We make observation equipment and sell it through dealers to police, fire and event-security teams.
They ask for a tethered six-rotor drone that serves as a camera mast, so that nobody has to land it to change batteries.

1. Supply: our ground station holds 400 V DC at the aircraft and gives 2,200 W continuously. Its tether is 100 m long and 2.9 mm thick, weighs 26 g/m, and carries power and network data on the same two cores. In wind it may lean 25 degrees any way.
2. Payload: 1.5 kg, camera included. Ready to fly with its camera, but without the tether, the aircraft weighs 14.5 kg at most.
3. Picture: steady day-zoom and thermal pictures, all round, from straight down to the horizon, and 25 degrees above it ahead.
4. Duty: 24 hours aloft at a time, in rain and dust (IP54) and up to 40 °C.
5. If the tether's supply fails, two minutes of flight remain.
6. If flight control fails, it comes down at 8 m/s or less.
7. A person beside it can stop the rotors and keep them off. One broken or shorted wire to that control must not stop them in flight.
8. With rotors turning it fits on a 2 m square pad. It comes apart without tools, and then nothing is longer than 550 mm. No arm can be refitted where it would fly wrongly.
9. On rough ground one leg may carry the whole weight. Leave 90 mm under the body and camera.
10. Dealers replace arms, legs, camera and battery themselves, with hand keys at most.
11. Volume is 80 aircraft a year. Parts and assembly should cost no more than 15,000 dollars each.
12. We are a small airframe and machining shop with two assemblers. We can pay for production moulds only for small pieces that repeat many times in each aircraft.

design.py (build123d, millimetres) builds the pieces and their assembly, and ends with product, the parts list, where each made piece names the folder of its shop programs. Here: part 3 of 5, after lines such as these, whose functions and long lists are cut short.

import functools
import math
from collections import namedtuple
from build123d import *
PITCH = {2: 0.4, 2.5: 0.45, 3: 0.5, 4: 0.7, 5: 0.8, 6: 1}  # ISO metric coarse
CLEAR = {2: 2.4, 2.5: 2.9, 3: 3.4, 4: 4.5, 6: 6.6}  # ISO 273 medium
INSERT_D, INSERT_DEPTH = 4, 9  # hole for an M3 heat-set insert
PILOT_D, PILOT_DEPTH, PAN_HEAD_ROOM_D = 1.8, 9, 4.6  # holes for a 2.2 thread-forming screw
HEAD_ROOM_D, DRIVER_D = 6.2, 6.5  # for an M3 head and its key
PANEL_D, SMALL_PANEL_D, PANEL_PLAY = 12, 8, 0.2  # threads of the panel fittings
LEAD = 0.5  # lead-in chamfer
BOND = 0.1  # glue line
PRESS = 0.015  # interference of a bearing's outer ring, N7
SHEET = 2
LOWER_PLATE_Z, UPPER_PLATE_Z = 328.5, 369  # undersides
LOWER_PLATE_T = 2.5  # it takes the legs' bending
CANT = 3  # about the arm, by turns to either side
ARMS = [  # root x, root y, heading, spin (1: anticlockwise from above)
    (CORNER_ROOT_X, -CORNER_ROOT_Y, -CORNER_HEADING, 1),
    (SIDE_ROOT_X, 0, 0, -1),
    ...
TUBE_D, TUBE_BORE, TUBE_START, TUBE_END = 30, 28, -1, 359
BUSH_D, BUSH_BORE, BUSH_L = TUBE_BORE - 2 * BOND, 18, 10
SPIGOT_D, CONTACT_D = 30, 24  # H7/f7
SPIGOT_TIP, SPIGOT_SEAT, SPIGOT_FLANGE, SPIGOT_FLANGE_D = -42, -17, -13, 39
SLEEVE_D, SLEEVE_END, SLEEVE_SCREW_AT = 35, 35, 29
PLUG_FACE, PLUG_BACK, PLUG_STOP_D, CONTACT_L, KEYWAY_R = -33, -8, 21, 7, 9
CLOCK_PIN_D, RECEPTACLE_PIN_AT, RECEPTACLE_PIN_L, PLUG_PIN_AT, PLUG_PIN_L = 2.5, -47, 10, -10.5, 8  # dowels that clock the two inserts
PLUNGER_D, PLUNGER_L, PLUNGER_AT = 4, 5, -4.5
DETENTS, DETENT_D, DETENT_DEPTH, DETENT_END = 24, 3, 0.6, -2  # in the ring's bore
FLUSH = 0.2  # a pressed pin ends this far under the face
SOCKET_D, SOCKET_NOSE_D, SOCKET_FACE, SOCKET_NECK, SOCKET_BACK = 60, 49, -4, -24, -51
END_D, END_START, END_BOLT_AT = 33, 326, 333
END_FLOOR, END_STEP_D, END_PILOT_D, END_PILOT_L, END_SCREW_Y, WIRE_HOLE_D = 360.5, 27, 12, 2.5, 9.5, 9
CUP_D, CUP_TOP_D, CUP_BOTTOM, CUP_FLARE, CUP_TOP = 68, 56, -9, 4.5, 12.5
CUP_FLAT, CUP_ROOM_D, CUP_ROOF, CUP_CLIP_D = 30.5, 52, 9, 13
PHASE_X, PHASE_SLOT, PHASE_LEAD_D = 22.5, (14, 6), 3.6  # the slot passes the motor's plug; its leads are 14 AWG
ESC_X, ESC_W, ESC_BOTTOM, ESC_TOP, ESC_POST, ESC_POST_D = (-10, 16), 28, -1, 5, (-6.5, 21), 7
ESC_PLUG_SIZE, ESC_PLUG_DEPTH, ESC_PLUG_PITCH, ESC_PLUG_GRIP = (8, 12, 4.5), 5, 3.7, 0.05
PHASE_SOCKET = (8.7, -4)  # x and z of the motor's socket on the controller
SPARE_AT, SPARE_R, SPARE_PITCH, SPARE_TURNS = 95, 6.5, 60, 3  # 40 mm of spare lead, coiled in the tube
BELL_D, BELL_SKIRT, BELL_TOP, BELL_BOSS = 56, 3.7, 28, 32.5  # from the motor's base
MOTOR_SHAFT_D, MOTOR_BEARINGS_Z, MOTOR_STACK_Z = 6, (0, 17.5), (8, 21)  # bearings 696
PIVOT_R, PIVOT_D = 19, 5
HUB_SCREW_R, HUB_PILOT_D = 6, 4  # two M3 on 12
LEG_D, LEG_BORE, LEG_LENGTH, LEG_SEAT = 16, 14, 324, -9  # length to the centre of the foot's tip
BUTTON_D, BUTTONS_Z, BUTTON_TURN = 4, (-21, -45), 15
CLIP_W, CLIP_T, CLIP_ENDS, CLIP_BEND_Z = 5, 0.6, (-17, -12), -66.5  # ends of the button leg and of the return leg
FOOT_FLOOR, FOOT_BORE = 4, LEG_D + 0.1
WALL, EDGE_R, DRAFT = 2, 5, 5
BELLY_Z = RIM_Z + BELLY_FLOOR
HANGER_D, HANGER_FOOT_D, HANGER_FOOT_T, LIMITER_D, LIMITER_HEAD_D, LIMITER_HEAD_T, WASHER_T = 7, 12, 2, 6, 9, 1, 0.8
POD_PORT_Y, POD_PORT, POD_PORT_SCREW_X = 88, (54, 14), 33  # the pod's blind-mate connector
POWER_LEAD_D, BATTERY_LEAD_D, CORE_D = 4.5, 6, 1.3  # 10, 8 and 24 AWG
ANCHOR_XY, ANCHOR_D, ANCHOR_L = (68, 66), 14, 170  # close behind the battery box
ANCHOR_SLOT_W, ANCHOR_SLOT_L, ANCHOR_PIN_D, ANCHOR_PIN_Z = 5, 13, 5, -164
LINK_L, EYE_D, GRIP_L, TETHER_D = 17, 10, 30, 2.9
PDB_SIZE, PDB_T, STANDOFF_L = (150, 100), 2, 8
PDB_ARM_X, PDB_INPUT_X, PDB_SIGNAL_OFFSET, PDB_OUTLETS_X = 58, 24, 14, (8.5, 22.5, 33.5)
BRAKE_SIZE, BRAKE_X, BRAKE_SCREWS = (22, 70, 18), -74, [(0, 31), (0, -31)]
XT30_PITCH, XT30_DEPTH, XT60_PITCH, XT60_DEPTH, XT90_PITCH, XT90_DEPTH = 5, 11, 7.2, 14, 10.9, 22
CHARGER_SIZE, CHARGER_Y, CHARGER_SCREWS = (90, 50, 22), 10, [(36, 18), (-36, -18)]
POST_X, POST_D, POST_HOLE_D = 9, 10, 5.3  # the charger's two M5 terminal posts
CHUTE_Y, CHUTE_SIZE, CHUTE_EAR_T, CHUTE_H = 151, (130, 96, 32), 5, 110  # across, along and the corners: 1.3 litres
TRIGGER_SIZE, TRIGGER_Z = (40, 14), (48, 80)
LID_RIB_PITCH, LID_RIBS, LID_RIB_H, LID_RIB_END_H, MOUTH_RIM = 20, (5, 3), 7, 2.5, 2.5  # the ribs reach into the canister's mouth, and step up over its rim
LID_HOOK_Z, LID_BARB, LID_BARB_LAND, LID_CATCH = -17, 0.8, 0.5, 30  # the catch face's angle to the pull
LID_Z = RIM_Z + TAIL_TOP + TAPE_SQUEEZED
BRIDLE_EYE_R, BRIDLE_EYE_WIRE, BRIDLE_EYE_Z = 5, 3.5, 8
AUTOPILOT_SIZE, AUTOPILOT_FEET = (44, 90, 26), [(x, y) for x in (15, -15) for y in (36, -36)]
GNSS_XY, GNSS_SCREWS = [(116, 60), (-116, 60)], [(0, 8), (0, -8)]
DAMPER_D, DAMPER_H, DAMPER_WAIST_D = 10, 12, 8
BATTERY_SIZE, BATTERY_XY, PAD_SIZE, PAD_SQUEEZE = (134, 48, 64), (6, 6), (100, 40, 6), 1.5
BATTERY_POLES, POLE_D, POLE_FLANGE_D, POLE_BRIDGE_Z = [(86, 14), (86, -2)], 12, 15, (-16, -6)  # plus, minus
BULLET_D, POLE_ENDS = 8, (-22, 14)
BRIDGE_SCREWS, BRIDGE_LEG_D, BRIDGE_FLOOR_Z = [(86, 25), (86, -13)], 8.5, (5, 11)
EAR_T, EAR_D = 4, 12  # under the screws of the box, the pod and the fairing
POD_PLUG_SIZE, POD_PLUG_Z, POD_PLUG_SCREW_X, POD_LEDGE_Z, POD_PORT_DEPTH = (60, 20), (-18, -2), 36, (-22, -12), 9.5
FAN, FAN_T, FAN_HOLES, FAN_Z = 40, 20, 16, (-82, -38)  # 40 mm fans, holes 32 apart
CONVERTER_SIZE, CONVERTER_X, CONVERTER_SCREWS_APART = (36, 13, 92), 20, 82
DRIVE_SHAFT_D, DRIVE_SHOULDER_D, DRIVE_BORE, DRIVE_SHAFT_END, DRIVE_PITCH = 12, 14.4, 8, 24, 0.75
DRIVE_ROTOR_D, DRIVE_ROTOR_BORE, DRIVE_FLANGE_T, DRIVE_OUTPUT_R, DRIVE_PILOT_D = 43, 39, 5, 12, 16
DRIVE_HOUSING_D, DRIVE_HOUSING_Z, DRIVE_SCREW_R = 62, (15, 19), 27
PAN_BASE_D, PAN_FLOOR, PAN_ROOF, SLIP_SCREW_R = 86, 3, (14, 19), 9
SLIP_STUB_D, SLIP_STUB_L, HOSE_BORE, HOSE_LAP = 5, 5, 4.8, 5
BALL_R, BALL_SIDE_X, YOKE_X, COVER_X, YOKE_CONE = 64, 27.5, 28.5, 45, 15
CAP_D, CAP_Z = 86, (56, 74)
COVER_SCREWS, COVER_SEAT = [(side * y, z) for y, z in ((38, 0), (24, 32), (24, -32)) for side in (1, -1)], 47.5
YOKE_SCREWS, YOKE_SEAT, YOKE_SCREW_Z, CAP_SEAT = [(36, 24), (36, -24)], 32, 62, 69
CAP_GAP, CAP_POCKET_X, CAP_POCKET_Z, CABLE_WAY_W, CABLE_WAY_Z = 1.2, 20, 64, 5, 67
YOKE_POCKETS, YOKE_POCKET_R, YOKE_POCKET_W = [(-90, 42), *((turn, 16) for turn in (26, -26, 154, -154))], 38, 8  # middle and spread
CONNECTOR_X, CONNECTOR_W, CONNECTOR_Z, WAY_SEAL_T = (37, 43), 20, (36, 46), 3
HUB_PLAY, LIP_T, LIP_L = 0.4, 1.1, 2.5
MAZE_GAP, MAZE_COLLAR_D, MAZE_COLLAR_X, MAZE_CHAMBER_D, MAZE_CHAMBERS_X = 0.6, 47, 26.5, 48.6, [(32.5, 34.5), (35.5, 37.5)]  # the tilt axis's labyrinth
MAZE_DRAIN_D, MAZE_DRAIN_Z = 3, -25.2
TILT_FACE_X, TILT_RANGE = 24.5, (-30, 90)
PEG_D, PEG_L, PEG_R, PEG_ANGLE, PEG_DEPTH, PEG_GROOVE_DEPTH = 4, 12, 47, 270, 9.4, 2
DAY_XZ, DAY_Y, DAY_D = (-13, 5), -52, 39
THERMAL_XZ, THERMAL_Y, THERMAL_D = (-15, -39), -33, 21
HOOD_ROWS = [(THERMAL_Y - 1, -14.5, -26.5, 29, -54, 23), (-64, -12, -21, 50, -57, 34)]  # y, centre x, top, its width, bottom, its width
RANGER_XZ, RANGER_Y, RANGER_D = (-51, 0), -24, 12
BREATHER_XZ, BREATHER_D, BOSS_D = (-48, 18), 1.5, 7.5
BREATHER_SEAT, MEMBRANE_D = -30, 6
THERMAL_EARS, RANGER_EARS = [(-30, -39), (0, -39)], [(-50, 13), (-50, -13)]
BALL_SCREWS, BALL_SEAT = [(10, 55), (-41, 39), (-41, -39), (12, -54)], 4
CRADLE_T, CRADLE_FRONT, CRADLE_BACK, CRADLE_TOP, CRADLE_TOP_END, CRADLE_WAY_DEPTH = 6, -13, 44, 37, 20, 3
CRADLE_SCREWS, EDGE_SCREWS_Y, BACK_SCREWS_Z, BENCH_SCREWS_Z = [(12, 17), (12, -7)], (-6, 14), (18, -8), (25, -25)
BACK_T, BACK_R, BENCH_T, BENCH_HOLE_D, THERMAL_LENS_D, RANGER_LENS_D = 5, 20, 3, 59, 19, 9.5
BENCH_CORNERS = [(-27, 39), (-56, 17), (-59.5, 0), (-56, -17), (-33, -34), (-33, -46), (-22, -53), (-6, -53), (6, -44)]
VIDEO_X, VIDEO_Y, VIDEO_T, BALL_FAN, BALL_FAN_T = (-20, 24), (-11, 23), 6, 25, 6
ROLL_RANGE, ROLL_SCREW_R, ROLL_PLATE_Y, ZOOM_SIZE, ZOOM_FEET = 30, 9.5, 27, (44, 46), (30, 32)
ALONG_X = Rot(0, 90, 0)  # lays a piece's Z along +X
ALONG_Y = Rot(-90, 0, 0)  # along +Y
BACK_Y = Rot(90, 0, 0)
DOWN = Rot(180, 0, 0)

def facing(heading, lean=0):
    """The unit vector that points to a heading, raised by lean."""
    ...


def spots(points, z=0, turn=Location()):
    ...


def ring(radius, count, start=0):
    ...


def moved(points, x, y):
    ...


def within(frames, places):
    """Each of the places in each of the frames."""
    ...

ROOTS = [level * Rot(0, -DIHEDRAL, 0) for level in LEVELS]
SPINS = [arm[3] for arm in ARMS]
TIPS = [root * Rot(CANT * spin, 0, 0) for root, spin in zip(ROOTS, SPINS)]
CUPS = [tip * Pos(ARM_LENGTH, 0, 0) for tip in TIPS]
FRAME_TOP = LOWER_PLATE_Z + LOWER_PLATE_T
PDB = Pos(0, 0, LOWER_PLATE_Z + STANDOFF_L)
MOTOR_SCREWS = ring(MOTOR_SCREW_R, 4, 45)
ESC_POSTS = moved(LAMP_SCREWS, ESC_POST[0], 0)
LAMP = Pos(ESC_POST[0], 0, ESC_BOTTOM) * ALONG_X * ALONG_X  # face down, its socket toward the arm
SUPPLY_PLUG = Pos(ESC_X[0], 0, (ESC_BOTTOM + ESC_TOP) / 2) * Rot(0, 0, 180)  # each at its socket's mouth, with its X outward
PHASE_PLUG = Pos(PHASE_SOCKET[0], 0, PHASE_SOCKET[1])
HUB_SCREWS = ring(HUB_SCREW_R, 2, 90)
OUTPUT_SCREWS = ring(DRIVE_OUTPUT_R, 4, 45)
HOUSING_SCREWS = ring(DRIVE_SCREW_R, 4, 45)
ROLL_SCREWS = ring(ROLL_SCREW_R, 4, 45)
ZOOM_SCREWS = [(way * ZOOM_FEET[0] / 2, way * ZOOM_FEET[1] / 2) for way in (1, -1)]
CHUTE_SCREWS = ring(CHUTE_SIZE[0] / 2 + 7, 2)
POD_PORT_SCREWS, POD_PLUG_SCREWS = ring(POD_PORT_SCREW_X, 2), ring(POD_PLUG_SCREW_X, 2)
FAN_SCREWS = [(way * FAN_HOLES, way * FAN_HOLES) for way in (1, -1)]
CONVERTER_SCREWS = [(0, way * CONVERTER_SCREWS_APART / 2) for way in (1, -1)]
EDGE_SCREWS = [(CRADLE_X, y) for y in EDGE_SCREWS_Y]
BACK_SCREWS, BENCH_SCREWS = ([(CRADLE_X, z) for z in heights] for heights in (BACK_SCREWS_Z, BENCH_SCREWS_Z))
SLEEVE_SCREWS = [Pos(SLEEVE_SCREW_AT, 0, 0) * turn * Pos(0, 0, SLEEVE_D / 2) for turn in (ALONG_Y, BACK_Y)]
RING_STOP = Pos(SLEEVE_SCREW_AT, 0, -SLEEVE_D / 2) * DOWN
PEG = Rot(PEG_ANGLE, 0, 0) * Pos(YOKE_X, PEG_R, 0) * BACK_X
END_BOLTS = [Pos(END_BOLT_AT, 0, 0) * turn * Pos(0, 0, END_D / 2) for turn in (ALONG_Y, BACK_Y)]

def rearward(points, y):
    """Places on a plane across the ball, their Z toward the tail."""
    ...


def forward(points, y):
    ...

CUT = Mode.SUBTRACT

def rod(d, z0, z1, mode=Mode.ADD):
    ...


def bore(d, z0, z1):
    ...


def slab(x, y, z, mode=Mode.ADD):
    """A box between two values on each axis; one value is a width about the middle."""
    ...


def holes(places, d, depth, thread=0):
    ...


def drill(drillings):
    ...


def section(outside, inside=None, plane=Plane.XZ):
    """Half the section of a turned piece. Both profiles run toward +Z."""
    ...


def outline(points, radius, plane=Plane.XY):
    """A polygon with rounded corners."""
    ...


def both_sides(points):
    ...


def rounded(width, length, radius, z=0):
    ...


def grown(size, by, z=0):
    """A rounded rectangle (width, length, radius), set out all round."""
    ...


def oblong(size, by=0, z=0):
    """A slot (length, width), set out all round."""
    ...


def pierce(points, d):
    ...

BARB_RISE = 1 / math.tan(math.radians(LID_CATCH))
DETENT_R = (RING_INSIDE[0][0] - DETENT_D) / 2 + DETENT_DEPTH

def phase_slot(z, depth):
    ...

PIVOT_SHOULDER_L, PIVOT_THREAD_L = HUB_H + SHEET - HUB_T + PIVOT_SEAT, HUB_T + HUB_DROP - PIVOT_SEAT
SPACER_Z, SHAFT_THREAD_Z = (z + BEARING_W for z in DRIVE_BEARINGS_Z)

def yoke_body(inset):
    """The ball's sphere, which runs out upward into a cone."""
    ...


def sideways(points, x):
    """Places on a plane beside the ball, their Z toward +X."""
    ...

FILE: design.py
def make_yoke_arm():
    """Nothing rubs on the tilt drive: a collar runs in the ball's rebate, and two chambers behind it catch and drain what water gets past."""
    flange = TILT_FACE_X + DRIVE_HOUSING_Z[0]
    with BuildPart() as arm:
        add(yoke_body(0))
        slab((YOKE_X, COVER_X), 2 * BALL_R, (-BALL_R, CAP_Z[0]), Mode.INTERSECT)
        with Locations(ALONG_X):  # the tilt drive's seat
            rod(MAZE_COLLAR_D, MAZE_COLLAR_X, YOKE_X)
            bore(DRIVE_ROTOR_D + 2 * MAZE_GAP, MAZE_COLLAR_X, flange)
            for span in MAZE_CHAMBERS_X:
                bore(MAZE_CHAMBER_D, *span)
            bore(DRIVE_HOUSING_D + 0.4, flange, COVER_X)
        with Locations(sideways([(0, MAZE_DRAIN_Z)], 0)):
            bore(MAZE_DRAIN_D, YOKE_X, MAZE_CHAMBERS_X[1][1])
        for turn, spread in YOKE_POCKETS:  # lightening pockets
            with BuildSketch(Plane.YZ.offset(COVER_X)):
                with BuildLine(mode=Mode.PRIVATE):
                    run = CenterArc((0, 0), YOKE_POCKET_R, turn - spread / 2, spread)
                SlotArc(run, YOKE_POCKET_W)
            extrude(amount=YOKE_X + 3 - COVER_X, mode=CUT)
        slab((YOKE_SEAT, COVER_X), CABLE_WAY_W, (DRIVE_SCREW_R, CAP_Z[0]), CUT)  # cable way
        slab((CONNECTOR_X[0], COVER_X), CONNECTOR_W + 1, (CONNECTOR_Z[0] - LEAD, CONNECTOR_Z[1] + 4), CUT)  # the connector's pocket
        drill(holes(sideways(HOUSING_SCREWS, flange), CLEAR[3], flange - YOKE_SEAT))
        drill(holes(sideways(HOUSING_SCREWS, YOKE_SEAT), HEAD_ROOM_D, YOKE_SEAT - YOKE_X))
        drill(holes(sideways(COVER_SCREWS, COVER_X), PILOT_D, PILOT_DEPTH))
        drill(holes(spots(YOKE_SCREWS, CAP_Z[0]), INSERT_D, INSERT_DEPTH))
        drill(holes([PEG], PEG_D + 2 * BOND, PEG_DEPTH))
    return arm.part


def make_yoke_cover():
    with BuildPart() as room:
        add(yoke_body(WALL))
        slab(2 * BALL_R, 2 * BALL_R, (CAP_Z[0] - WALL, CAP_Z[1]), CUT)
        with Locations(sideways(COVER_SCREWS, COVER_X)):
            bore(BOSS_D, -1, BALL_R)
    with BuildPart() as cover:
        add(yoke_body(0))
        slab((COVER_X, BALL_R + 1), 2 * BALL_R, (-BALL_R, CAP_Z[0]), Mode.INTERSECT)
        add(room.part, mode=CUT)
        with Locations(sideways(COVER_SCREWS, COVER_SEAT)):
            bore(PAN_HEAD_ROOM_D, 0, 15)
            bore(CLEAR[2], 0, -3)
    return cover.part


def ball_half(way, bosses):
    """The front (-1) or rear (1) shell of the ball, with the bosses that stand in it."""
    with BuildPart() as room:
        with Locations(ALONG_X):
            Sphere(BALL_R - WALL)
        slab((TILT_FACE_X, BALL_R), 2 * BALL_R, 2 * BALL_R, CUT)
        with Locations(rearward(BALL_SCREWS, 0)):
            bore(BOSS_D, -BALL_R, BALL_R)
        add(bosses, mode=CUT)
    with BuildPart() as half:
        with Locations(ALONG_X):
            Sphere(BALL_R)
        slab((-BALL_R - 1, BALL_SIDE_X), (0, way * (BALL_R + 1)), 2 * BALL_R + 2, Mode.INTERSECT)
        add(room.part, mode=CUT)
        with Locations(ALONG_X):  # centred on the tilt shaft's flange, with the side wall against the cradle
            bore(DRIVE_ROTOR_D + HUB_PLAY, TILT_FACE_X, BALL_SIDE_X)
            bore(MAZE_COLLAR_D + 2 * MAZE_GAP, MAZE_COLLAR_X - MAZE_GAP, BALL_SIDE_X)
        with BuildSketch(Plane.YZ.offset(BALL_SIDE_X)):  # groove for the stop peg
            with BuildLine(mode=Mode.PRIVATE):
                swing = CenterArc((0, 0), PEG_R, PEG_ANGLE - TILT_RANGE[1], TILT_RANGE[1] - TILT_RANGE[0])
            SlotArc(swing, PEG_D + 0.8)
        extrude(amount=-PEG_GROOVE_DEPTH, mode=CUT)
    return half.part


def hood(grow):
    """The recess in front of the thermal window."""
    with BuildPart() as recess:
        levels = []
        for y, x, top, top_w, bottom, bottom_w in HOOD_ROWS:
            corners = moved(both_sides([(bottom_w / 2 + grow, bottom - grow), (top_w / 2 + grow, top + grow)]), x, 0)
            levels.append(outline(corners, 7 + grow, Plane.XZ.offset(-y - 1.5 * grow)))
        loft(levels)
    return recess.part


def window_cone(d, y, grow):
    """The flared opening in front of the day window, along its -Z."""
    return section([(d + 11 + 2 * grow, -BALL_R - 2), (d + 2 * grow, y), (d + 2 * grow, y + WALL)])


def make_ball_front():
    day, thermal, ranger = (rearward([at], 0)[0] for at in (DAY_XZ, THERMAL_XZ, RANGER_XZ))
    with BuildPart() as flare:
        revolve(window_cone(DAY_D, DAY_Y, 0), Axis.Z)
    with BuildPart() as bosses:
        with Locations(day):
            rod(DAY_D + 13, -BALL_R, DAY_Y + WALL)
        add(hood(WALL))
        with Locations(ranger):
            rod(RANGER_D + 6, -BALL_R, RANGER_Y + 1.5)
        with Locations(rearward([BREATHER_XZ], BREATHER_SEAT)):
            rod(MEMBRANE_D, -BALL_R, 0)
    with BuildPart() as lip:  # it laps into the rear shell, and holds the seam's sealant
        inside, free = 2 * (BALL_R - WALL), 2 * (BALL_R - WALL) - 0.5
        with BuildPart(mode=Mode.PRIVATE) as collar:
            revolve(section([(inside + 1, -LIP_L), (inside + 1, 0), (free, 0), (free, LIP_L, 0.3)], [(free - 2 * LIP_T, -LIP_L), (free - 2 * LIP_T, LIP_L)]), Axis.Z)
        add(collar.part.moved(ALONG_Y))
        split(bisect_by=Plane.YZ.offset(TILT_FACE_X - 0.3), keep=Keep.BOTTOM)
    with BuildPart() as front:
        add([ball_half(-1, bosses.part), lip.part])
        with Locations(day):
            add(flare.part, mode=CUT)
            bore(DAY_D + 3.2, DAY_Y, DAY_Y + 4)
        add(hood(0), mode=CUT)
        with Locations(thermal):
            bore(THERMAL_D, THERMAL_Y - 2, THERMAL_Y)
            bore(THERMAL_D + 2.2, THERMAL_Y, THERMAL_Y + 4)
        with Locations(ranger):
            bore(RANGER_D + 1.5, -BALL_R, RANGER_Y - 1)
            bore(RANGER_D, RANGER_Y - 1, RANGER_Y)
            bore(RANGER_D + 2.2, RANGER_Y, RANGER_Y + 3)
        drill(holes(rearward([BREATHER_XZ], BREATHER_SEAT), BREATHER_D, BALL_R))
        drill(holes(rearward(BALL_SCREWS, 0), PILOT_D, PILOT_DEPTH))
    return front.part


def make_ball_rear():
    with BuildPart() as bosses:
        with Locations(rearward(CRADLE_SCREWS, CRADLE_BACK + BACK_T)):
            rod(9.5, 0, 20)
    with BuildPart() as rear:
        add(ball_half(1, bosses.part))
        with Locations(rearward(BALL_SCREWS, BALL_SEAT)):
            bore(PAN_HEAD_ROOM_D, 0, BALL_R)
            bore(CLEAR[2], 0, -BALL_SEAT)
        with Locations(rearward(CRADLE_SCREWS, CRADLE_BACK + BACK_T)):
            bore(HEAD_ROOM_D, EAR_T, 20)
            bore(CLEAR[3], 0, EAR_T)
    return rear.part


CRADLE_INSIDE = TILT_FACE_X - CRADLE_T
BACK_Z = (DAY_XZ[1] - BACK_R, DAY_XZ[1] + BACK_R)
CRADLE_CORNERS = [  # y, z
    (CRADLE_FRONT, -CRADLE_TOP), (CRADLE_TOP_END, -CRADLE_TOP), (CRADLE_BACK, BACK_Z[0]),
    (CRADLE_BACK, BACK_Z[1]), (CRADLE_TOP_END, CRADLE_TOP), (CRADLE_FRONT, CRADLE_TOP),
]
CRADLE_HOLES = holes(within(sideways(OUTPUT_SCREWS, CRADLE_INSIDE), [DOWN]), CLEAR[3], CRADLE_T)
CRADLE_EDGE_HOLES = [
    *holes([*rearward(BACK_SCREWS, CRADLE_BACK), *forward(BENCH_SCREWS, CRADLE_FRONT)], 3, 8.5, 6.5),
    *holes([*spots(EDGE_SCREWS, CRADLE_TOP), *spots(EDGE_SCREWS, -CRADLE_TOP, DOWN)], 2.5, 7, 5),
]
BACK_HOLES = [
    *holes(rearward(BACK_SCREWS, CRADLE_BACK + BACK_T), CLEAR[3], BACK_T),
    *holes(rearward(moved(ROLL_SCREWS, *DAY_XZ), CRADLE_BACK + BACK_T), CLEAR[2.5], BACK_T),
    *holes(rearward(CRADLE_SCREWS, CRADLE_BACK + BACK_T), 3, BACK_T, BACK_T),
]
BENCH_HOLES = holes(rearward([*THERMAL_EARS, *RANGER_EARS], CRADLE_FRONT), 2, BENCH_T, BENCH_T)


def make_camera_cradle():
    """On the tilt shaft. Its milled edges set the roll motor's back plate and the sensors' bench parallel."""
    with BuildPart() as cradle:
        with BuildSketch(Plane.YZ.offset(CRADLE_INSIDE)):
            Polygon(*CRADLE_CORNERS, align=None)
            pierce([(0, 0)], DRIVE_PILOT_D + 0.1)
        extrude(amount=CRADLE_T)
        slab((CRADLE_INSIDE, CRADLE_INSIDE + CRADLE_WAY_DEPTH), CABLE_WAY_W, (0, CRADLE_TOP), CUT)
        drill([*CRADLE_HOLES, *CRADLE_EDGE_HOLES])
    return cradle.part


def cradle_back_blank():
    with BuildSketch() as blank:
        with Locations(DAY_XZ):
            Circle(BACK_R)
            Rectangle(TILT_FACE_X - DAY_XZ[0], 2 * BACK_R, align=(Align.MIN, Align.CENTER))
        pierce([DAY_XZ], DRIVE_BORE)
    return blank.sketch


def make_cradle_back():
    with BuildPart() as back:
        extrude(Plane.XZ.offset(-CRADLE_BACK) * cradle_back_blank(), BACK_T, dir=(0, 1, 0))
        drill(BACK_HOLES)
    return back.part


def sensor_bench_blank():
    with BuildSketch() as blank:
        add(outline([(TILT_FACE_X, -CRADLE_TOP), (TILT_FACE_X, BENCH_CORNERS[0][1]), *BENCH_CORNERS], 3))
        for at, d in ((DAY_XZ, BENCH_HOLE_D), (THERMAL_XZ, THERMAL_LENS_D + LEAD), (RANGER_XZ, RANGER_LENS_D + LEAD)):
            pierce([at], d)
        pierce(BENCH_SCREWS, CLEAR[3])
    return blank.sketch


def make_sensor_bench():
    """Holds the thermal core and the rangefinder on the day camera's own metal; the zoom block rolls in its large hole."""
    with BuildPart() as bench:
        extrude(Plane.XZ.offset(-CRADLE_FRONT) * sensor_bench_blank(), BENCH_T, dir=(0, -1, 0))
        drill(BENCH_HOLES)
    return bench.part


def make_roll_plate():
    with BuildPart() as plate:
        with BuildSketch():
            RectangleRounded(*ZOOM_SIZE, 8)
            pierce([*ROLL_SCREWS, *ZOOM_SCREWS], CLEAR[2.5])
            pierce([(0, 0)], DRIVE_BORE)
        extrude(amount=SHEET)
    return plate.part


# ---------------------------------------------------------------- standard parts

CAP_HEADS = {2: (3.8, 1.5), 2.5: (4.5, 2), 3: (5.5, 2.5), 4: (7, 3), 5: (8.5, 4), 6: (10, 5)}  # head, key
BUTTON_HEADS = {2.5: (4.7, 1.4, 1.5), 3: (5.7, 1.65, 2), 4: (7.6, 2.2, 2.5), 5: (9.5, 2.75, 3), 6: (10.5, 3.3, 4)}  # head, height, key


def hexagon(flats, z0, z1, mode=Mode.ADD):
    with BuildSketch(Plane.XY.offset(z0)) as sketch:
        RegularPolygon(flats / 2, 6, major_radius=False)
    extrude(sketch.sketch, z1 - z0, mode=mode)


@functools.cache
def cap_screw(d, length):
    head, key = CAP_HEADS[d]
    with BuildPart() as screw:
        revolve(section([(d, -length, 0.12 * d), (d, 0), (head, 0), (head, d, 0.08 * d)]), Axis.Z)
        hexagon(key, 0.45 * d, d, CUT)
    return screw.part


@functools.cache
def button_screw(d, length):
    head, high, key = BUTTON_HEADS[d]
    with BuildPart() as screw:
        revolve(section([(d, -length, 0.12 * d), (d, 0), (head, 0), (head, 0.15 * high), (0.9 * head, 0.4 * high), (1.25 * key, high)]), Axis.Z)
        hexagon(key, 0.4 * high, high, CUT)
    return screw.part


@functools.cache
def tapping_screw(length):
    with BuildPart() as screw:
        revolve(section([(0.4, -length), (2.2, 1.8 - length), (2.2, 0), (4.2, 0), (4.2, 1), (2.8, 1.8)]), Axis.Z)
        with PolarLocations(0, 2, angular_range=180):
            slab(2.2, 0.5, (0.9, 1.8), CUT)
    return screw.part


@functools.cache
def nut(d, flats, high, nylon=0):
    with BuildPart() as part:
        hexagon(flats, 0, high)
        if nylon:
            rod(0.9 * flats, high, nylon)
        bore(d, 0, high + nylon)
    return part.part


@functools.cache
def tube(inside, outside, z0, z1):
    with BuildPart() as part:
        rod(outside, z0, z1)
        if inside:
            bore(inside, z0, z1)
    return part.part


def dowel(d, length):
    with BuildPart() as pin:
        revolve(section([(d, 0, 0.1 * d), (d, length, 0.1 * d)]), Axis.Z)
    return pin.part


def o_ring(d, cord):
    with BuildPart() as seal:
        Torus((d + cord) / 2, cord / 2)
    return seal.part


def make_ball_plunger():
    """Z is from the sleeve's face; the ball lies in one of the ring's detents."""
    ball_r, top = 1.25, DETENT_R + (DETENT_D - SLEEVE_D) / 2 - 0.03
    with BuildPart() as plunger:
        revolve(section([(PLUNGER_D, -FLUSH - PLUNGER_L, 0.3), (PLUNGER_D, -FLUSH)]), Axis.Z)
        with Locations((0, 0, top - ball_r)):
            Sphere(ball_r)
    return plunger.part


def make_anchor_pin():
    """Z runs toward its head from the anchor's axis; its two balls stand out beyond the fork."""
    d, face = ANCHOR_PIN_D - 0.04, ANCHOR_D / 2
    with BuildPart() as pin:
        revolve(section([(d, -face - 5, LEAD), (d, face), (8, face), (8, face + 7), (12, face + 7), (12, face + 10, LEAD), (5, face + 10), (5, face + 13, LEAD)]), Axis.Z)
        with Locations(*((side * (d / 2 - 0.4), 0, -face - 0.8) for side in (1, -1))):
            Sphere(0.8)
    return pin.part


def make_bridle_eye():
    with BuildPart() as eye:
        revolve(section([(4, -10, 0.5), (4, 0), (9, 0), (9, 2.5, LEAD)]), Axis.Z)
        with Locations(Pos(0, 0, BRIDLE_EYE_Z) * BACK_Y):
            Torus(BRIDLE_EYE_R, BRIDLE_EYE_WIRE / 2)
    return eye.part


def make_motor_clip():
    with BuildPart() as clip:
        rod(11, 0, 0.7)
        bore(5, 0, 0.7)
        slab((0, 6), 4.1, (0, 0.7), CUT)
    return clip.part


def make_pivot_screw():
    d, shoulder = PIVOT_D - 0.03, PIVOT_SHOULDER_L  # f9
    with BuildPart() as screw:
        revolve(section([(4, -shoulder - PIVOT_THREAD_L, 0.4), (4, -shoulder), (d, -shoulder), (d, 0), (9, 0), (9, 1.8, 0.4)]), Axis.Z)
        hexagon(2.5, 0, 1.8, CUT)
    return screw.part


def make_thumb_screw():
    with BuildPart() as screw:
        revolve(section([(3, -8, 0.3), (3, 0), (6, 0), (6, 5), (12, 5), (12, 7.5, 0.4)]), Axis.Z)
    return screw.part


def make_ear_limiter():
    """Z is from the ear's top."""
    with BuildPart() as limiter:
        under = -EAR_T - LIMITER_HEAD_T
        outside = [(LIMITER_HEAD_D, under), (LIMITER_HEAD_D, -EAR_T), (LIMITER_D, -EAR_T), (LIMITER_D, 0, 0.2)]
        revolve(section(outside, [(CLEAR[3], under), (CLEAR[3], 0)]), Axis.Z)
    return limiter.part


def pillar_holes(length):
    return holes([Pos(0, 0, length), DOWN], 3, 8, 8)


def pillar(length):
    with BuildPart() as part:
        hexagon(5.5, 0, length)
        drill(pillar_holes(length))
    return part.part


DAMPER_HOLES = holes([DOWN], 3, 5, 5)


def damper(d, waist):
    with BuildPart() as mount:
        waisted = [(d, 0), (d, 2), (waist, DAMPER_H / 2), (d, DAMPER_H - 2), (d, DAMPER_H)]
        revolve(section([*waisted, (3, DAMPER_H), (3, DAMPER_H + 5, 0.3)]), Axis.Z)
        drill(DAMPER_HOLES)
    return mount.part


# ---------------------------------------------------------------- bought units


def arm_tube(spin):
    """The motor's cant is set to 0.2 degrees by the bonding jig, from the key slot and the cup's top; the cross holes are drilled to suit."""
    with BuildPart() as part:
        with Locations(ALONG_X):
            add(tube(TUBE_BORE, TUBE_D, TUBE_START, TUBE_END))
        drill([*holes(SLEEVE_SCREWS, 3.2, 6), *holes([RING_STOP], 4.2, 6), *holes(within([Rot(CANT * spin, 0, 0)], END_BOLTS), 3.2, 6)])
    return part.part


def make_leg_tube():
    with BuildPart() as part:
        add(tube(LEG_BORE, LEG_D, FOOT_FLOOR - LEG_LENGTH, LEG_SEAT))
        drill(holes([Pos(LEG_D / 2, 0, z) * ALONG_X for z in BUTTONS_Z], BUTTON_D + 0.2, 3))
    return part.part


def make_leg_clip():
    """A U spring whose return leg lies along the tube's far wall, past both buttons: 7 N and 2.3 mm on the lower one draw the upper in by its 3.5 mm."""
    x = LEG_BORE / 2 - 0.5
    with BuildPart() as clip:
        with BuildSketch(Plane.XZ):
            with Locations((0, CLIP_BEND_Z)):
                Circle(x)
                Circle(x - CLIP_T, mode=CUT)
                Rectangle(2 * x, x, align=(Align.CENTER, Align.MIN), mode=CUT)
            for side, end in zip((1, -1), CLIP_ENDS):
                with Locations((side * (x - CLIP_T / 2), CLIP_BEND_Z)):
                    Rectangle(CLIP_T, end - CLIP_BEND_Z, align=(Align.CENTER, Align.MIN))
        extrude(amount=CLIP_W / 2, both=True)
        with Locations([Pos(x, 0, z) * ALONG_X for z in BUTTONS_Z]):
            rod(BUTTON_D, 0, 3)
            with Locations((0, 0, 3)):
                Sphere(BUTTON_D / 2)
    return clip.part


CONTACTS = [(4.5, 0, 3.5), (-4.5, 0, 3.5), *((x, -5.5, 1) for x in (-3, 0, 3)), (0, 6, 3)]  # two power, three signal, the key
CONTACT_FACE, RECEPTACLE_BACK, CRIMP_AT = PLUG_FACE - LEAD, SOCKET_BACK - 2, PLUG_FACE + 3


def keyways(z):
    """One each side of an insert, so that it can be clocked for either hand."""
    for side in (1, -1):
        slab(CLOCK_PIN_D + 0.1, (side * KEYWAY_R, side * CONTACT_D), z, CUT)


def make_arm_receptacle():
    """The live side: its sockets lie in a nose that enters the spigot."""
    seat, nose = CONTACT_D - 0.1, CONTACT_D - 0.4
    with BuildPart() as part:
        flange = [(CONTACT_D + 4, RECEPTACLE_BACK), (CONTACT_D + 4, SOCKET_BACK), (seat, SOCKET_BACK)]
        revolve(section([*flange, (seat, SPIGOT_TIP - 1), (nose, SPIGOT_TIP - 1), (nose, CONTACT_FACE, 1)]), Axis.Z)
        for x, y, d in CONTACTS:
            with Locations((x, y, CONTACT_FACE)):
                bore(d, -CONTACT_L - 2, 0)  # sprung, so that it bears on its pin
                Cone(d / 2, d / 2 + LEAD, LEAD, align=(Align.CENTER, Align.CENTER, Align.MAX), mode=CUT)
        keyways((RECEPTACLE_PIN_AT - 1.5, CONTACT_FACE))
    return part.part


def make_arm_plug():
    """Its pins lie sunk in the spigot; the longer key stops an arm of the wrong hand before they touch."""
    with BuildPart() as part:
        revolve(section([(CONTACT_D - 0.1, PLUG_FACE), (CONTACT_D - 0.1, PLUG_BACK, LEAD)]), Axis.Z)
        for (x, y, d), length in zip(CONTACTS, [*[CONTACT_L] * 5, CONTACT_L + 2]):
            with Locations((x, y)):
                rod(d, PLUG_FACE - length, PLUG_FACE)
        for x, y, d in CONTACTS[:-1]:  # each lead runs in to its pin's crimp
            with Locations((x, y)):
                bore(max(d, 2.5), CRIMP_AT, PLUG_BACK)
        keyways((PLUG_PIN_AT - CLOCK_PIN_D, PLUG_BACK))
    return part.part


def slotted(inside, outside, z, slots, root):
    """A laminated stack with its winding slots."""
    with BuildPart() as stack:
        add(tube(inside, outside, *z))
        with PolarLocations(0, slots):
            slab((root, outside), 1.2, z, CUT)
    return stack.part


MOTOR_BASE_HOLES = holes(spots(MOTOR_SCREWS, 0, DOWN), 3, 6, 6)
BELL_HOLES = holes(spots(HUB_SCREWS, BELL_BOSS), 3, 6, 6)

def make_motor_base():
    (low, high), seat = MOTOR_BEARINGS_Z, 15 - PRESS
    with BuildPart() as base:
        outside = [(BELL_D - 1, 0), (BELL_D - 1, 3), (32, 3), (32, 6.5), (21, 6.5), (21, MOTOR_STACK_Z[0]), (19, MOTOR_STACK_Z[0]), (19, high + 5, 0.3)]
        revolve(section(outside, [(seat, low), (seat, low + 5), (13, low + 5), (13, high), (seat, high), (seat, high + 5)]), Axis.Z)
        drill(MOTOR_BASE_HOLES)
        phase_slot(0, MOTOR_STACK_Z[0])
    return base.part


def make_motor_stator():
    return slotted(19, 47, MOTOR_STACK_Z, 24, 20)


def make_motor_bell():
    seat = MOTOR_BEARINGS_Z[1] + 5
    with BuildPart() as bell:
        pilot = [(HUB_PILOT_D - 0.03, BELL_BOSS), (HUB_PILOT_D - 0.03, BELL_BOSS + 3, 0.3)]
        magnets = [(53, MOTOR_STACK_Z[0]), (48, MOTOR_STACK_Z[0]), (48, MOTOR_STACK_Z[1]), (53, MOTOR_STACK_Z[1])]
        outside = [(BELL_D, BELL_SKIRT), (BELL_D, BELL_TOP, 1), (18, BELL_TOP), (18, BELL_BOSS, LEAD), *pilot]
        inside = [(53, BELL_SKIRT), *magnets, (53, BELL_TOP - 3), (0, BELL_TOP - 3), (0, BELL_BOSS + 3)]
        revolve(section(outside, inside), Axis.Z)
        shaft = [(MOTOR_SHAFT_D, -2.7, 0.3), (MOTOR_SHAFT_D, -1.22), (5, -1.22), (5, -0.47), (MOTOR_SHAFT_D, -0.47), (MOTOR_SHAFT_D, seat), (8.6, seat), (8.6, BELL_TOP - 3)]
        revolve(section(shaft), Axis.Z)
        drill(BELL_HOLES)
    return bell.part


def plug_section(grip=0):
    _, width, high = ESC_PLUG_SIZE
    return Plane.YZ * rounded(width, high - grip, 1, -ESC_PLUG_DEPTH)


def make_controller_plug():
    """X runs outward from its socket's mouth."""
    with BuildPart() as plug:
        extrude(plug_section(), ESC_PLUG_SIZE[0])
    return plug.part


def make_speed_controller():
    """The arm's lead plugs into its end, and the motor's into a block under it."""
    with BuildPart() as esc:
        slab(ESC_X, ESC_W, (ESC_BOTTOM, ESC_TOP))
        with Locations((ESC_POST[0], 0)):
            slab(ESC_POST_D, 2 * ESC_POST[1], (ESC_BOTTOM, ESC_TOP))
        with Locations(*ESC_POSTS):
            rod(ESC_POST_D, ESC_BOTTOM, CUP_ROOF)
            bore(CLEAR[2.5], ESC_BOTTOM, CUP_ROOF)
        with Locations(PHASE_PLUG):
            slab((-ESC_PLUG_DEPTH - 1, 0), ESC_PLUG_SIZE[1] + 2, ESC_TOP - ESC_BOTTOM)
        for socket in (SUPPLY_PLUG, PHASE_PLUG):
            extrude(socket * plug_section(ESC_PLUG_GRIP), ESC_PLUG_SIZE[0], mode=CUT)
    return esc.part


def make_phase_grommet():
    """Slit, so that it goes round the motor's leads once their plug has passed the cup's roof."""
    with BuildPart() as grommet:
        with BuildSketch(Plane.XY.offset(CUP_ROOF)):
            with Locations((PHASE_X, 0)):
                SlotOverall(*(size + 0.2 for size in PHASE_SLOT), rotation=90)
                SlotOverall(2 * ESC_PLUG_PITCH + PHASE_LEAD_D, PHASE_LEAD_D, rotation=90, mode=CUT)
        extrude(amount=CUP_TOP - CUP_ROOF)
    return grommet.part


def make_thermal_pad():
    """Leads the controller's heat into the cup's roof."""
    with BuildPart() as pad:
        slab(ESC_X, ESC_W, (ESC_TOP - 0.2, CUP_ROOF))
        for points, d in ((MOTOR_SCREWS, HEAD_ROOM_D), ([(0, 0)], CUP_CLIP_D)):
            drill(holes(spots(points, CUP_ROOF), d, CUP_ROOF))
    return pad.part


def floor_holes(points):
    return holes(spots(points, 0, DOWN), 3, 7, 7)


def cased(size, screws, ribs=0, ports=()):
    """A cased electronic unit on Z = 0, with cooling ribs on top and sockets (x, width, height) in its ends."""
    width, length, high = size
    with BuildPart() as unit:
        extrude(rounded(width, length, 3), high)
        chamfer(unit.edges().group_by(Axis.Z)[-1], 0.8)
        if ribs:
            with GridLocations((width - 8) / ribs, 0, ribs, 1):
                slab(2.5, length, (high - 3, high), CUT)
        for x, w, h in ports:
            with Locations(*((x, way * length / 2, high / 2) for way in (1, -1))):
                slab(w, 2, h, CUT)
        drill(floor_holes(screws))
    return unit.part


RJ45 = (12, 8)
CHARGER_HOLES = [(x, -y) for x, y in CHARGER_SCREWS]
POST_HOLES = holes(spots(ring(POST_X, 2), -STANDOFF_L, DOWN), 5, 8, 8)


def make_charger():
    """Hangs under the lower plate; its two posts stand up through a window to the distribution board."""
    with BuildPart() as unit:
        add(cased(CHARGER_SIZE, CHARGER_HOLES, 9))
        with PolarLocations(POST_X, 2):
            rod(POST_D, -STANDOFF_L, 0)
        drill(POST_HOLES)
    return unit.part


BRAKE_HOLES = [(x, -y) for x, y in BRAKE_SCREWS]


def make_brake_resistor():
    """Hangs under the lower plate, which takes its heat. A throttle cut puts 130 J into it from hover, and 250 J from full speed."""
    return cased(BRAKE_SIZE, BRAKE_HOLES, 2)


def make_autopilot():
    width, length, high = AUTOPILOT_SIZE
    with BuildPart() as unit:
        add(cased((width, length, high - 12), AUTOPILOT_FEET, ports=[(x, 8, 4) for x in (-12, 0, 12)]))
        extrude(rounded(38, 38, 3, high - 12), 12)
    return unit.part


def make_gnss():
    with BuildPart() as unit:
        extrude(rounded(12, 26, 5), 8)
        revolve(section([(9, 8), (9, 26), (36, 26, 1), (36, 40, 4)]), Axis.Z)
        drill(floor_holes(GNSS_SCREWS))
    return unit.part


def make_parachute():
    groove = LID_Z + LID_HOOK_Z - FRAME_TOP
    waist, front = LID_BARB + 0.2, -CHUTE_SIZE[1] / 2
    with BuildPart() as chute:
        levels = [(0, 0), (0, groove - 6), (-waist, groove - 5), (-waist, groove - waist * BARB_RISE), (0, groove), (0, CHUTE_H - 2), (-waist, CHUTE_H)]
        loft([grown(CHUTE_SIZE, by, z) for by, z in levels], ruled=True)
        extrude(grown(CHUTE_SIZE, -MOUTH_RIM, CHUTE_H), LID_Z - LID_RIB_H - LEAD - FRAME_TOP - CHUTE_H, mode=CUT)  # down to the packed canopy
        with BuildSketch():
            SlotCenterPoint((0, 0), CHUTE_SCREWS[0], EAR_D)
            pierce(CHUTE_SCREWS, CLEAR[3])
        extrude(amount=CHUTE_EAR_T)
        slab(TRIGGER_SIZE[0], (front - TRIGGER_SIZE[1], front), TRIGGER_Z)  # trigger, with its own cell and receiver
    return chute.part


def make_battery():
    with BuildPart() as pack:
        slab(*BATTERY_SIZE[:2], (0, BATTERY_SIZE[2]))
        fillet(pack.edges().filter_by(Axis.X), 4)
    return pack.part


def make_battery_pin():
    """Z is from the keel's underside; its flange bears under the bridge."""
    seat = BRIDGE_FLOOR_Z[0]
    with BuildPart() as pin:
        body = [(POLE_D, -2), (POLE_D, seat - 2), (POLE_FLANGE_D, seat - 2), (POLE_FLANGE_D, seat), (POLE_D, seat), (POLE_D, POLE_ENDS[1], LEAD)]
        revolve(section([(BULLET_D, -14, 1), (BULLET_D, -2), *body]), Axis.Z)
    return pin.part


def make_battery_socket():
    low, seat = POLE_ENDS[0], POLE_BRIDGE_Z[1]
    with BuildPart() as socket:
        outside = [(POLE_D, low, LEAD), (POLE_D, seat), (POLE_FLANGE_D, seat), (POLE_FLANGE_D, -3)]
        revolve(section(outside, [(0, low), (0, -16), (BULLET_D + 0.1, -16), (BULLET_D + 0.1, -3, 1)]), Axis.Z)
    return socket.part


PORT_FLANGE = LOWER_PLATE_Z - BELLY_Z
PORT_HOLES = holes(spots(POD_PORT_SCREWS, PORT_FLANGE), 3, 7, 7)


def make_pod_receptacle():
    """Z is from the belly's outer face."""
    with BuildPart() as part:
        extrude(oblong(POD_PORT, z=-POD_PORT_DEPTH), POD_PORT_DEPTH + PORT_FLANGE + LOWER_PLATE_T)
        chamfer(part.edges().group_by(Axis.Z)[0], 1)
        extrude(oblong((2 * POD_PORT_SCREW_X + 10, POD_PORT[1] + 2), z=PORT_FLANGE), -8)
        drill(PORT_HOLES)
    return part.part


def make_pod_plug():
    low, high = POD_PLUG_Z
    with BuildPart() as part:
        extrude(oblong(POD_PLUG_SIZE, z=low), high - low)
        extrude(oblong((2 * POD_PLUG_SCREW_X + 8, 8), z=POD_LEDGE_Z[1]), 3)
        loft([oblong(POD_PORT, by, z) for by, z in ((0.15, -POD_PORT_DEPTH - LEAD), (0.15, high - 2), (1.5, high))], ruled=True, mode=CUT)
        drill(holes(spots(POD_PLUG_SCREWS, POD_LEDGE_Z[1] + 3), CLEAR[2], 3))
    return part.part


def make_converter():
    width, thick, length = CONVERTER_SIZE
    with BuildPart() as module:
        slab(width, length, (0, thick))
        drill(holes(spots(CONVERTER_SCREWS, thick), CLEAR[3], thick))
    return module.part


def fan(size, thick):
    """Z runs toward its inlet, which lies on Z = 0."""
    with BuildPart() as part:
        extrude(rounded(size, size, size / 16), -thick)
        bore(size - 2, -thick, 0)
        rod(size / 2, -thick, -1)
        with PolarLocations(0.36 * size - 0.7, 7):
            with Locations(Pos(0, 0, -thick / 2) * Rot(30, 0, 0)):
                Box(size / 4 - 0.6, 0.8, 0.6 * thick)
        with PolarLocations(0, 2, 0, 180):
            slab(size, 2, (-thick, 0.1 * thick - thick))
    return part.part


FAN_TAPS = holes(spots(FAN_SCREWS), 3, 7, 7)


def make_fan():
    with BuildPart() as part:
        add(fan(FAN, FAN_T))
        drill(FAN_TAPS)
    return part.part


BALL_FAN_HOLES = (EDGE_SCREWS_Y[1] - EDGE_SCREWS_Y[0]) / 2


def make_ball_fan():
    """Stirs the air in the sealed ball, whose skin then sheds the 9 W at about 15 K."""
    with BuildPart() as part:
        add(fan(BALL_FAN, BALL_FAN_T))
        drill(holes(spots([(BALL_FAN_HOLES, side * BALL_FAN_HOLES) for side in (1, -1)]), CLEAR[2.5], BALL_FAN_T))
    return part.part


def panel_socket(d):
    with BuildPart() as socket:
        revolve(section([(d, -10, LEAD), (d, 0), (d + 6, 0), (d + 6, 2), (d + 2, 2), (d + 2, 10, LEAD)]), Axis.Z)
    return socket.part


def cable_plug(d):
    with BuildPart() as plug:
        revolve(section([(d + 5, 3, LEAD), (d + 5, 16, 1), (d - 1, 16), (6, 26)], [(d + 2, 3), (d + 2, 10), (0, 10), (0, 26)]), Axis.Z)
    return plug.part


def make_pod_vent():
    with BuildPart() as vent:
        revolve(section([(PANEL_D, -10, LEAD), (PANEL_D, 0), (17, 0), (17, 4, 1)]), Axis.Z)
    return vent.part


EYE_T, GRIP_PIN_D = ANCHOR_SLOT_W - 0.4, 4


def make_tether_link():
    """About the anchor's pin: an eye, and square to it a fork with the grip's riveted pin."""
    bridge, fork = (EYE_D / 2 + LEAD - LINK_L, -9.5), ANCHOR_SLOT_W + 6
    with BuildPart() as link:
        slab(EYE_T, EYE_D, (bridge[1], 0))
        slab(EYE_D, fork, (-LINK_L, bridge[1]))
        with Locations(Pos(0, 0, -LINK_L) * ALONG_Y):
            rod(EYE_D, -fork / 2, fork / 2)
        slab(EYE_D, ANCHOR_SLOT_W, (-2 * LINK_L, bridge[0]), CUT)
        with Locations(Pos(0, 0, -LINK_L) * ALONG_Y):
            rod(GRIP_PIN_D, -fork / 2, fork / 2)
        with Locations(ALONG_X):
            rod(EYE_D, -EYE_T / 2, EYE_T / 2)
            bore(ANCHOR_PIN_D + 1, -EYE_T, EYE_T)
    return link.part


def make_tether_grip():
    """About the link's lower pin."""
    with BuildPart() as grip:
        revolve(section([(4.5, -GRIP_L), (11, -15), (11, -7, 1)]), Axis.Z)
        slab(EYE_D - 2, EYE_T, (-8, 0))
        with Locations(ALONG_Y):
            rod(EYE_D, -EYE_T / 2, EYE_T / 2)
            bore(GRIP_PIN_D + 0.1, -EYE_T, EYE_T)
    return grip.part


def make_stop_button():
    with BuildPart() as button:
        revolve(section([(12, -9.5, LEAD), (12, 0), (14, 0), (14, 1, 0.3), (10, 1), (10, 2.5, 0.6)]), Axis.Z)
    return button.part


NUT_H = DRIVE_SHAFT_END - SHAFT_THREAD_Z


def make_encoder_nut():
    with BuildPart() as part:
        revolve(section([(DRIVE_SHOULDER_D, 0), (DRIVE_SHOULDER_D, 0.6), (20, 0.6), (20, NUT_H)], [(DRIVE_SHAFT_D, 0), (DRIVE_SHAFT_D, NUT_H)]), Axis.Z)
        with PolarLocations(10, 2):
            slab(3, 3, (2.5, 6), CUT)
    return part.part


SLIP_TOP = 26


def make_slip_ring_body():
    with BuildPart() as body:
        revolve(section([(24, 0), (24, 2), (12.4, 2), (12.4, SLIP_TOP, LEAD)], [(DRIVE_BORE, 0), (DRIVE_BORE, SLIP_TOP - 3), (0, SLIP_TOP - 3), (0, SLIP_TOP)]), Axis.Z)
        drill(holes(spots(ring(SLIP_SCREW_R, 2, 90), 2), CLEAR[2], 2))
    return body.part


def make_slip_ring_rotor():
    with BuildPart() as rotor:
        rod(DRIVE_BORE - 0.1, 0, SLIP_TOP - 3.1)
        rod(SLIP_STUB_D, -SLIP_STUB_L, 0)
    return rotor.part


HOSE_END = DRIVE_SHAFT_END - HOSE_LAP - DRIVE_HOUSING_Z[1] - PAN_ROOF[1]


def make_slip_ring_hose():
    """Turns the slip ring's rotor. Its 9 mm between stub and shaft take up 0.4 mm between the two axes with less than 1 N."""
    return tube(HOSE_BORE, DRIVE_BORE - BOND, HOSE_END, -LEAD)


ROLL_MOTOR_Z = (SHEET, 10.5, CRADLE_BACK - ROLL_PLATE_Y)
ROLL_ROTOR_HOLES = holes(spots(ROLL_SCREWS, ROLL_MOTOR_Z[0], DOWN), 2.5, 4.6, 4.6)
ROLL_STATOR_HOLES = holes(spots(ROLL_SCREWS, ROLL_MOTOR_Z[2]), 2.5, 6, 6)
ZOOM_HOLES = holes(spots(ZOOM_SCREWS), 2.5, 5, 5)


def make_roll_rotor():
    z0, z1, z2 = ROLL_MOTOR_Z
    with BuildPart() as rotor:
        revolve(section([(35, z0, LEAD), (35, z1)], [(5, z0), (5, z2 - 1), (8, z2 - 1), (8, z0 + 5), (31, z0 + 5), (31, z1)]), Axis.Z)
        drill(ROLL_ROTOR_HOLES)
    return rotor.part


def make_roll_stator():
    z0, z1, z2 = ROLL_MOTOR_Z
    with BuildPart() as stator:
        revolve(section([(30.4, z0 + 5.2), (30.4, z1 + 0.3), (35, z1 + 0.3), (35, z2, LEAD)], [(8.06, z0 + 5.2), (8.06, z2)]), Axis.Z)
        drill(ROLL_STATOR_HOLES)
    return stator.part


ZOOM_FRONT = -30 - ROLL_PLATE_Y


def make_zoom_block():
    """Along the roll axis, from the roll plate."""
    with BuildPart() as block:
        extrude(rounded(*ZOOM_SIZE, 8, -3), ZOOM_FRONT + 3)
        revolve(section([(DAY_D - 2, DAY_Y + 4 - ROLL_PLATE_Y, 1), (DAY_D - 2, ZOOM_FRONT)]), Axis.Z)
        with Locations(*ZOOM_SCREWS, *((-x, y) for x, y in ZOOM_SCREWS)):
            rod(6, -3, 0)
        drill(ZOOM_HOLES)
    return block.part


def make_video_board():
    with BuildPart() as board:
        slab(VIDEO_X, VIDEO_Y, (CRADLE_TOP, CRADLE_TOP + VIDEO_T))
        drill(holes(spots(EDGE_SCREWS, CRADLE_TOP + VIDEO_T), CLEAR[2.5], VIDEO_T))
    return board.part


def eared(ears):
    """Two mounting ears on the bench's back, and the web between them."""
    with BuildSketch(Plane.XZ.offset(-CRADLE_FRONT)) as web:
        SlotCenterPoint(Vector(ears[0]).add(Vector(ears[1])) / 2, ears[0], 6)
        pierce(ears, CLEAR[2])
    extrude(web.sketch, SHEET, dir=(0, 1, 0))


def make_thermal_core():
    with BuildPart() as core:
        with Locations(rearward([THERMAL_XZ], 0)):
            slab(21, 21, (CRADLE_FRONT, 4))
            rod(THERMAL_LENS_D, THERMAL_Y + 2.5, CRADLE_FRONT)
        eared(THERMAL_EARS)
    return core.part


def make_rangefinder():
    with BuildPart() as module:
        with Locations(rearward([RANGER_XZ], 0)):
            slab((-5, 6), 18, (CRADLE_FRONT, 14))
            rod(RANGER_LENS_D, RANGER_Y + 3, CRADLE_FRONT)
        eared(RANGER_EARS)
    return module.part


def block(x, y, z):
    with BuildPart() as part:
        slab(x, y, z)
    return part.part


# ---------------------------------------------------------------- words for the product


def of(name, k=0, count=1):
    """The names of the k-th set of count copies."""
    return [f"{name}-{k * count + i + 1}" for i in range(count)]


def every(name, count):
    return of(name, 0, count)


def point(place, *at):
    return [round(v, 3) for v in (place * Pos(*at or (0, 0, 0))).position]


def way(place, *direction):
    return [round(v, 6) for v in (place * Pos(*direction)).position - place.position]


def put(names, place=Location(), direction=(0, 0, 1), travel=30):
    return {"put": names, "from": way(place, *direction), "travel": travel}


def each(names, places, travel=25):
    """One step a copy, each coming along its own Z."""
    return [put([name], place, travel=travel) for name, place in zip(names, places)]


def group(name, first, *steps):
    return {"group": name, "steps": [{"put": first}, *steps]}


def tapped(drillings):
    return [{"male": False, "d": h.d, "pitch": PITCH[h.d], "from": point(h.place), "to": point(h.place, 0, 0, -h.thread)} for h in drillings if h.thread]


def thread(male, d, pitch, z0, z1, place=Location()):
    return [{"male": male, "d": d, "pitch": pitch, "from": point(place, 0, 0, z0), "to": point(place, 0, 0, z1)}]


def made(folder, material, finish, **more):
    return {"folder": folder, "material": material, "finish": finish, **more}


def bought(name, finish, grams, material="ABS", **more):
    return {"bought": name, "finish": finish, "material": material, "grams": grams, **more}


def standard(name, finish="stainless steel"):
    return {"bought": name, "finish": finish}


UP, BELOW, OUT, IN, AFT, FORE = (0, 0, 1), (0, 0, -1), (1, 0, 0), (-1, 0, 0), (0, 1, 0), (0, -1, 0)
WORLD, SIX = Location(), range(len(ARMS))
ALLOY, SHEET_ALLOY, FRAME_ALLOY, STAINLESS = "aluminium 6061-T6", "aluminium 5052-H32", "aluminium 7075-T6", "stainless steel 303"
GREY, BLACK, DARK, ANODISED = "#b4b6ba paint", "#1c1c1e paint", "blackened steel", "black anodised"
RED, BLUE, WHITE, JACKET = "red plastic", "blue plastic", "white plastic", "black rubber"
MOTOR = "brushless outrunner motor 56 x 29, 300 rpm/V, 25 V 1000 W"
ARM_CONTACTS = "keyed circular contact insert 24, 2 x 60 A and 3 signal pins"
FRAMELESS = "frameless gimbal motor 43 x 12, 12 V 8 W"
ROLL_MOTOR = "hollow-shaft gimbal motor 35 x 15 with bearings, encoder and end stops at 35 deg, 12 V 3 W"
TETHER_GRIP = "wedge cable grip on a toggle link, for 2.9 mm tether, 150 daN"
POD_CONNECTOR = "blind-mate drawer connector, 4 x 70 A and 8 signal contacts"
SLIP_RING = "capsule slip ring 12.4 x 26, 18 ways of 2 A, for Ethernet"


def cable(d, finish, *stops):
    """A stop is (place, point, direction), and the body if that is not the frame."""
    return {"d": d, "finish": finish, "through": [[(body or ["frame"])[0], point(place, *at), way(place, *Vector(to).normalized())] for place, at, to, *body in stops]}


def twin(*stops):
    """A red and a black core, side by side along the stops."""
    def beside(place, at, to, *body, side):
        across = Vector(1, 1, 1) - Vector(to) * sum(to) / Vector(to).dot(Vector(to))
        return (place, tuple(Vector(at) + across.normalized() * side * (CORE_D / 2 + 0.1)), to, *body)

    return [cable(CORE_D, finish, *(beside(*stop, side=side) for stop in stops)) for side, finish in ((1, RED), (-1, JACKET))]


def bend(place, centre, radius, start, end):
    """Stops round an upright arc, between two angles above the place's X."""
    step = 45 if end > start else -45
    return [(place, Vector(centre) + facing(0, turn) * radius, facing(0, turn + 2 * step)) for turn in range(start, end + step, step)]


def arm_ports():
    """The distribution board's six arm sockets, each with its X out of the board's edge."""
    half_x, half_y = (v / 2 for v in PDB_SIZE)
    return [
        Pos(math.copysign(PDB_ARM_X, x), math.copysign(half_y, y)) * Rot(0, 0, math.copysign(90, y)) if y else Pos(math.copysign(half_x, x), 0) * Rot(0, 0, heading)
        for x, y, heading, _ in ARMS
    ]


def signal_side(k):
    """On which side of arm k's power socket its signal socket lies."""
    x, y = ARMS[k][:2]
    return math.copysign(1, x * y) if y else 1


def spare_turns(y, z):
    """Points and directions along the loose coil in an arm's tube."""
    for k in range(4 * SPARE_TURNS + 1):
        across, up = (SPARE_R * f(k * math.pi / 2) for f in (math.cos, math.sin))
        yield (SPARE_AT + k * SPARE_PITCH / 4, y + across, z + up), (SPARE_PITCH / (2 * math.pi), -up, across)


def arm_cables(k):
    """Plus, minus and the lead for throttle and enable, from the board to the arm's contacts and on to its controller's plug."""
    port, root, tip, cup = PDB * Pos(0, 0, PDB_T) * arm_ports()[k], ROOTS[k], TIPS[k], CUPS[k]
    cores = [  # diameter, colour, place on the board, in the contacts, in the neck and in the plug
        (3.2, RED, (-XT60_DEPTH, XT60_PITCH / 2), CONTACTS[0], (1.7, 1), -1),
        (3.2, JACKET, (-XT60_DEPTH, -XT60_PITCH / 2), CONTACTS[1], (-1.7, 1), 1),
        (2.2, WHITE, (-4, signal_side(k) * PDB_SIGNAL_OFFSET), CONTACTS[3], (0, -2), 0),
    ]
    plug_back, runs = ESC_PLUG_SIZE[0] - ESC_PLUG_DEPTH, []
    for d, finish, (pin, on_board), (y, z, _), (neck_y, neck_z), slot in cores:
        z, lift, loose = z * SPINS[k], d / 2 + 0.6, (1.5 * neck_y, 1.5 * neck_z)
        runs += [
            cable(d, finish, (port, (pin, on_board, lift), OUT), (port, (0, on_board, lift), OUT), (root, (RECEPTACLE_BACK, y, z), OUT)),
            cable(
                d, finish, (root, (CRIMP_AT, y, z), OUT), (root, (SLEEVE_END, y, z), OUT), (tip, (2 * SLEEVE_END, *loose), OUT),
                *((tip, at, to) for at, to in spare_turns(*loose)), (tip, (END_START - BUSH_L, *loose), OUT), (tip, (END_BOLT_AT, *loose), OUT),
                (tip, (END_FLOOR, neck_y, neck_z), OUT), (cup, (-CUP_ROOM_D / 2, neck_y, neck_z), OUT), (cup * SUPPLY_PLUG, (plug_back, slot * ESC_PLUG_PITCH, 0), IN),
            ),
        ]
    plug_end = PHASE_SOCKET[0] + plug_back
    radius = PHASE_X - plug_end
    phases = [
        cable(
            PHASE_LEAD_D, BLUE, *bend(cup, (plug_end, y, PHASE_SOCKET[1] + radius), radius, -90, 0),
            (cup, (PHASE_X, y, CUP_TOP), UP), (cup, (PHASE_X - 2, y, CUP_TOP + MOTOR_STACK_Z[0]), (-0.5, 0, 1)),
        )
        for y in (ESC_PLUG_PITCH, 0, -ESC_PLUG_PITCH)
    ]
    lamps = cable(1, WHITE, (cup * SUPPLY_PLUG, (0, 11, 0), OUT), (cup * LAMP, (14, -6, 1.5), (0, 1, 0.5)), (cup * LAMP, (7, 0, 2.5), IN))
    return [*runs, *phases, lamps]
